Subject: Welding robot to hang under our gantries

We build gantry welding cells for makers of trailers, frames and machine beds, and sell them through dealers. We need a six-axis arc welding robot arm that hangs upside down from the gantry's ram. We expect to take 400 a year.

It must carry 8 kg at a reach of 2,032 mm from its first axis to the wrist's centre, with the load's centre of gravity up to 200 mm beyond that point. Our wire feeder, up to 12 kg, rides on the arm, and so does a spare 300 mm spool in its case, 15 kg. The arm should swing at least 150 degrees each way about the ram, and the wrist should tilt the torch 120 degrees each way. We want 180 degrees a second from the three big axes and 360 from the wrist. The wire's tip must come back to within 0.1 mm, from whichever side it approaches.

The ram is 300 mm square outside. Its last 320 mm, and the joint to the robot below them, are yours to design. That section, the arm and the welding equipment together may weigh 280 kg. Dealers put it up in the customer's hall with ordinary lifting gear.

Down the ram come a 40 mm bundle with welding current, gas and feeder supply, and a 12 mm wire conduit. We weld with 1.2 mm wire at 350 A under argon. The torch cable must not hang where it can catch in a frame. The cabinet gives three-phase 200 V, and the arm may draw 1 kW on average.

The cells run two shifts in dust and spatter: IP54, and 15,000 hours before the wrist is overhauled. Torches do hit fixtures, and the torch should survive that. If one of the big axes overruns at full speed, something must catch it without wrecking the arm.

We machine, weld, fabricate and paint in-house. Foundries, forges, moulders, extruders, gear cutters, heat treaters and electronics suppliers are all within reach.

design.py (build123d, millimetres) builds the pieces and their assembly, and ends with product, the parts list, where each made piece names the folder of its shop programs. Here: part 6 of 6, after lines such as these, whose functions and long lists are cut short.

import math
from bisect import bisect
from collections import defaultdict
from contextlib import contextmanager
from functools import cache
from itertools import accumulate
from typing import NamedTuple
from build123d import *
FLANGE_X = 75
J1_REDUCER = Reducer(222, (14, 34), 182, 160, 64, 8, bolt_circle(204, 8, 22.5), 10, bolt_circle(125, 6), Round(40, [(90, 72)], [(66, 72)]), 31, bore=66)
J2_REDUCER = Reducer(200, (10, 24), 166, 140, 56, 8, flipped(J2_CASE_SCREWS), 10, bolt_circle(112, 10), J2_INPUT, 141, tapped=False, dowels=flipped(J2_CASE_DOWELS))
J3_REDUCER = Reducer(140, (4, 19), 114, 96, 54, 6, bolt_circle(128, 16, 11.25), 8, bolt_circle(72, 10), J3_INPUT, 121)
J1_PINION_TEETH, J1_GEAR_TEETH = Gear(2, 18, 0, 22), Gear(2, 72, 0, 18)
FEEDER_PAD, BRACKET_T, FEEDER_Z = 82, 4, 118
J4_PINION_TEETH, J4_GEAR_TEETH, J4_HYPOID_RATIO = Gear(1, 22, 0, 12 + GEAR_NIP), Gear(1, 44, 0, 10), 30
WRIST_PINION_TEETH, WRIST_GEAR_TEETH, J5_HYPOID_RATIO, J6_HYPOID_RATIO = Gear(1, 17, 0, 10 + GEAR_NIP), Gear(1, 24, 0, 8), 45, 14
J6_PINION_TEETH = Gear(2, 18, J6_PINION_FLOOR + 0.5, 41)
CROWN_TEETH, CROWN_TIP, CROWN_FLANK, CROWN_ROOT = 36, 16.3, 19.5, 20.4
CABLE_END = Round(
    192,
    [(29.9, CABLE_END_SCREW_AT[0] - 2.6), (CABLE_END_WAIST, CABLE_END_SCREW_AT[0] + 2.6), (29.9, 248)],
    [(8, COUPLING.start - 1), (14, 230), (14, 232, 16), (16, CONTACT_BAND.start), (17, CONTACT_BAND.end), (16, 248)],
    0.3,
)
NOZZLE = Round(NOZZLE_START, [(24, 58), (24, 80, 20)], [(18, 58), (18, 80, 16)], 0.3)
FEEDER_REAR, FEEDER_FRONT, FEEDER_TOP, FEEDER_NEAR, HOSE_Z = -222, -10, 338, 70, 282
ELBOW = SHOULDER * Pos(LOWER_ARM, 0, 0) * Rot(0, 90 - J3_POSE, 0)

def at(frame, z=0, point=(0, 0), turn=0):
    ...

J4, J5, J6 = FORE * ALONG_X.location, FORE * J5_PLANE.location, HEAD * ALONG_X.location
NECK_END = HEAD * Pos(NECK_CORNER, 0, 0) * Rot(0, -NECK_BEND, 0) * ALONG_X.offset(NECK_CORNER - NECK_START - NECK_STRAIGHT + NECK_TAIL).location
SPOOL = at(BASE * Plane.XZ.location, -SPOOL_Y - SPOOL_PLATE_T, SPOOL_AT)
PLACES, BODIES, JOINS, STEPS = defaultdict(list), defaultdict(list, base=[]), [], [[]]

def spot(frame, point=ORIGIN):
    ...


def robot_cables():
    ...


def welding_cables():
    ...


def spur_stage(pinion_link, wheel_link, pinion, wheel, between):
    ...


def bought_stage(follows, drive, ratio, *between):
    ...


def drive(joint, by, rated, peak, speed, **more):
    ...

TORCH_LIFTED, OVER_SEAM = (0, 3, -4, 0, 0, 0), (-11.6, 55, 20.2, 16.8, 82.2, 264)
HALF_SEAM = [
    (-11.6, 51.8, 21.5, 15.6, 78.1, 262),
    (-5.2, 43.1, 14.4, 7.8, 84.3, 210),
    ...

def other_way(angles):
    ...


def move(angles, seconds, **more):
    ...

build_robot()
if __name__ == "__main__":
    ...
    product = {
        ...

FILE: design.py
        "couples": [
            bought_stage("J1 centre gear", "J1", -J1_REDUCER.ratio, "J1 reducer input", "J1 reducer carrier"),
            spur_stage("J1 rotor", "J1 centre gear", J1_PINION_TEETH, J1_GEAR_TEETH, ["J1 pinion-1", "J1 centre gear-1"]),
            bought_stage("J2 rotor", "J2", J2_REDUCER.ratio, "J2 reducer input", "J2 reducer carrier"),
            bought_stage("J3 rotor", "J3", J3_REDUCER.ratio, "J3 reducer input", "J3 reducer carrier"),
            bought_stage("J4 pinion shaft", "J4", J4_HYPOID_RATIO, "J4 hypoid pinion", "J4 hypoid wheel"),
            spur_stage("J4 rotor", "J4 pinion shaft", J4_PINION_TEETH, J4_GEAR_TEETH, ["J4 pinion-1", "J4 spur wheel-1"]),
            bought_stage("J5 pinion shaft", "J5", J5_HYPOID_RATIO, "J5 hypoid pinion", "J5 hypoid wheel"),
            spur_stage("J5 rotor", "J5 pinion shaft", WRIST_PINION_TEETH, WRIST_GEAR_TEETH, ["Wrist pinion-1", "Wrist spur wheel-1"]),
            {"follows": "J6 cross shaft", "drive": "J6", "ratio": -CROWN_TEETH / J6_PINION_TEETH.teeth, "between": ["J6 pinion shaft-1", "Crown wheel-1"]},
            # This pinion also turns with J5, which the controller makes up for
            bought_stage("J6 pinion shaft", "J6 cross shaft", J6_HYPOID_RATIO, "J6 hypoid pinion", "J6 hypoid wheel"),
            spur_stage("J6 rotor", "J6 pinion shaft", WRIST_PINION_TEETH, WRIST_GEAR_TEETH, ["Wrist pinion-2", "Wrist spur wheel-2"]),
        ],
        # Motor torque x ratio x efficiency (0.8 cycloidal, 0.65 to 0.7 hypoid), within each reducer's own rating.
        # The amplifiers hold J5 and J6 to these peaks. The hypoid pinions then push with 3.7 kN (J4) and 2.8 kN (J5),
        # which leaves their angular contact bearings a static safety of 1.8 and 2.
        "drives": [
            drive("J1", ["Short stator-1", "Short rotor-1"], 420, 1150, 210),
            drive("J2", ["Long stator-1", "Long rotor-1"], 900, 2250, 210),
            drive("J3", ["Short stator-2", "Short rotor-2"], 300, 750, 220),
            drive("J4", ["J4 motor-1", "J4 motor shaft-1"], 50, 140, 430),
            drive("J5", ["Wrist motor-1", "Wrist motor shaft-1"], 20, 45, 450),
            drive("J6", ["Wrist motor-2", "Wrist motor shaft-2"], 13, 30, 720, **{"with": "J5"}),
        ],
        "tools": [{"on": "Tool flange-1", "at": spot(at(J6, FLANGE_X)), "payload_kg": 8}],
        # Rails, all from the controller's cabinet through the two sockets on the base:
        #   200 V three-phase from its six amplifiers; peak current J1 18 A, J2 36 A, J3 18 A, J4 8 A, J5 and J6 4 A.
        #   24 V, 5 A from its brake outputs: 1 A each for J1 and J3, 1.3 A for J2, 0.3 A each for J4 to J6.
        #   5 V, 1 A for the six encoders, through the battery board; four cells, 6 V, keep their counts when it is off.
        #   The board fuses both; the other rails are fused in the cabinet.
        #   The two-channel stop circuit opens the amplifiers' contactors and the brake outputs, and stops wire and arc.
        # Base socket, 39 of its 40 contacts: two for each phase of J1 to J3 (18), one for each of J4 to J6 (9), six brake pairs (12).
        # Its earth goes to a screw in the base, and by a core of each axis cable to that motor's frame.
        # Signal socket, 14 of its 17 contacts: the 5 V pair and six data pairs, by way of the board to the axis cables.
        # One hybrid cable an axis carries phases, earth, brake and encoder: J1 within the base; J2 through the J1 tube; J3 to J6
        # on through the lower arm; J5 and J6 on through J4. Phases and earth are 2.5 mm2 for J2 (14 A rated), 1.5 for J1 and J3 (7 A),
        # 0.75 for J4 (3 A) and 0.5 for J5 and J6 (1.5 A). Each ends in a plug that passes the open bung holes and the grommet.
        # Every moving length lies between two P-clips. The loop across J2, 560 mm, arches out on the motor's side, clear of all that
        # forearm and feeder sweep; that across J3 is 550 mm. Both keep three diameters of bend radius to the ends of the ranges.
        # Short leads join each large motor's socket to its parts.
        # The harness's sleeve, and the plugs at the board and the small motors, are not drawn
        # From the welding source, the strapped bundle brings 350 A, gas, and the feeder's 42 V, 4 A with its signals.
        # The blue conduit brings the wire. The torch cable carries current, gas, wire and the collision switch's pair;
        # it is 1,395 mm long, which leaves it three diameters of bend radius up to 140 degrees of J5;
        # its end socket hands current and gas to the neck's coupling, and its liner leads the wire on to the contact tip.
        "cables": robot_cables() + welding_cables(),
        "order": STEPS[0],
        "show": [
            move(TORCH_LIFTED, 0.4),
            move(OVER_SEAM, 1.1),
            *(move(angles, 0.3, steady=True) for angles in HALF_SEAM + [other_way(angles) for angles in HALF_SEAM[-2::-1]]),
            move(other_way(OVER_SEAM), 0.4),
            move(TORCH_LIFTED, 1.1),
            move((0,) * 6, 0.4),
        ],
        "stands": False,
        "mounted": ["Ram tube-1"],
        "part_of": "welding gantry",
        "spec": {
            "grams": 243000,
            "volts": 200,
            "watts": 1000,
            "ip": 54,
            "loads": [
                {"on": "Tool flange-1", "newtons": 80, "way": [0, 0, -1], "at": spot(at(J6, FLANGE_X))},
                {"on": "Feeder bracket-1", "newtons": 120, "way": [0, 0, -1], "at": spot(ELBOW, ((FEEDER_REAR + FEEDER_FRONT) / 2, 0, FEEDER_Z))},
                {"on": "Spool hub-1", "newtons": 150, "way": [0, 0, -1], "at": spot(SPOOL, (0, 0, -66))},
            ],
            "flows": [{"of": "argon", "bar": 0.1, "in": spot(at(J6, CABLE_END.start + 2)), "out": spot(NECK_END, (6, 0, NOZZLE.end - 2)), "bore": 2.5}],
        },
    }
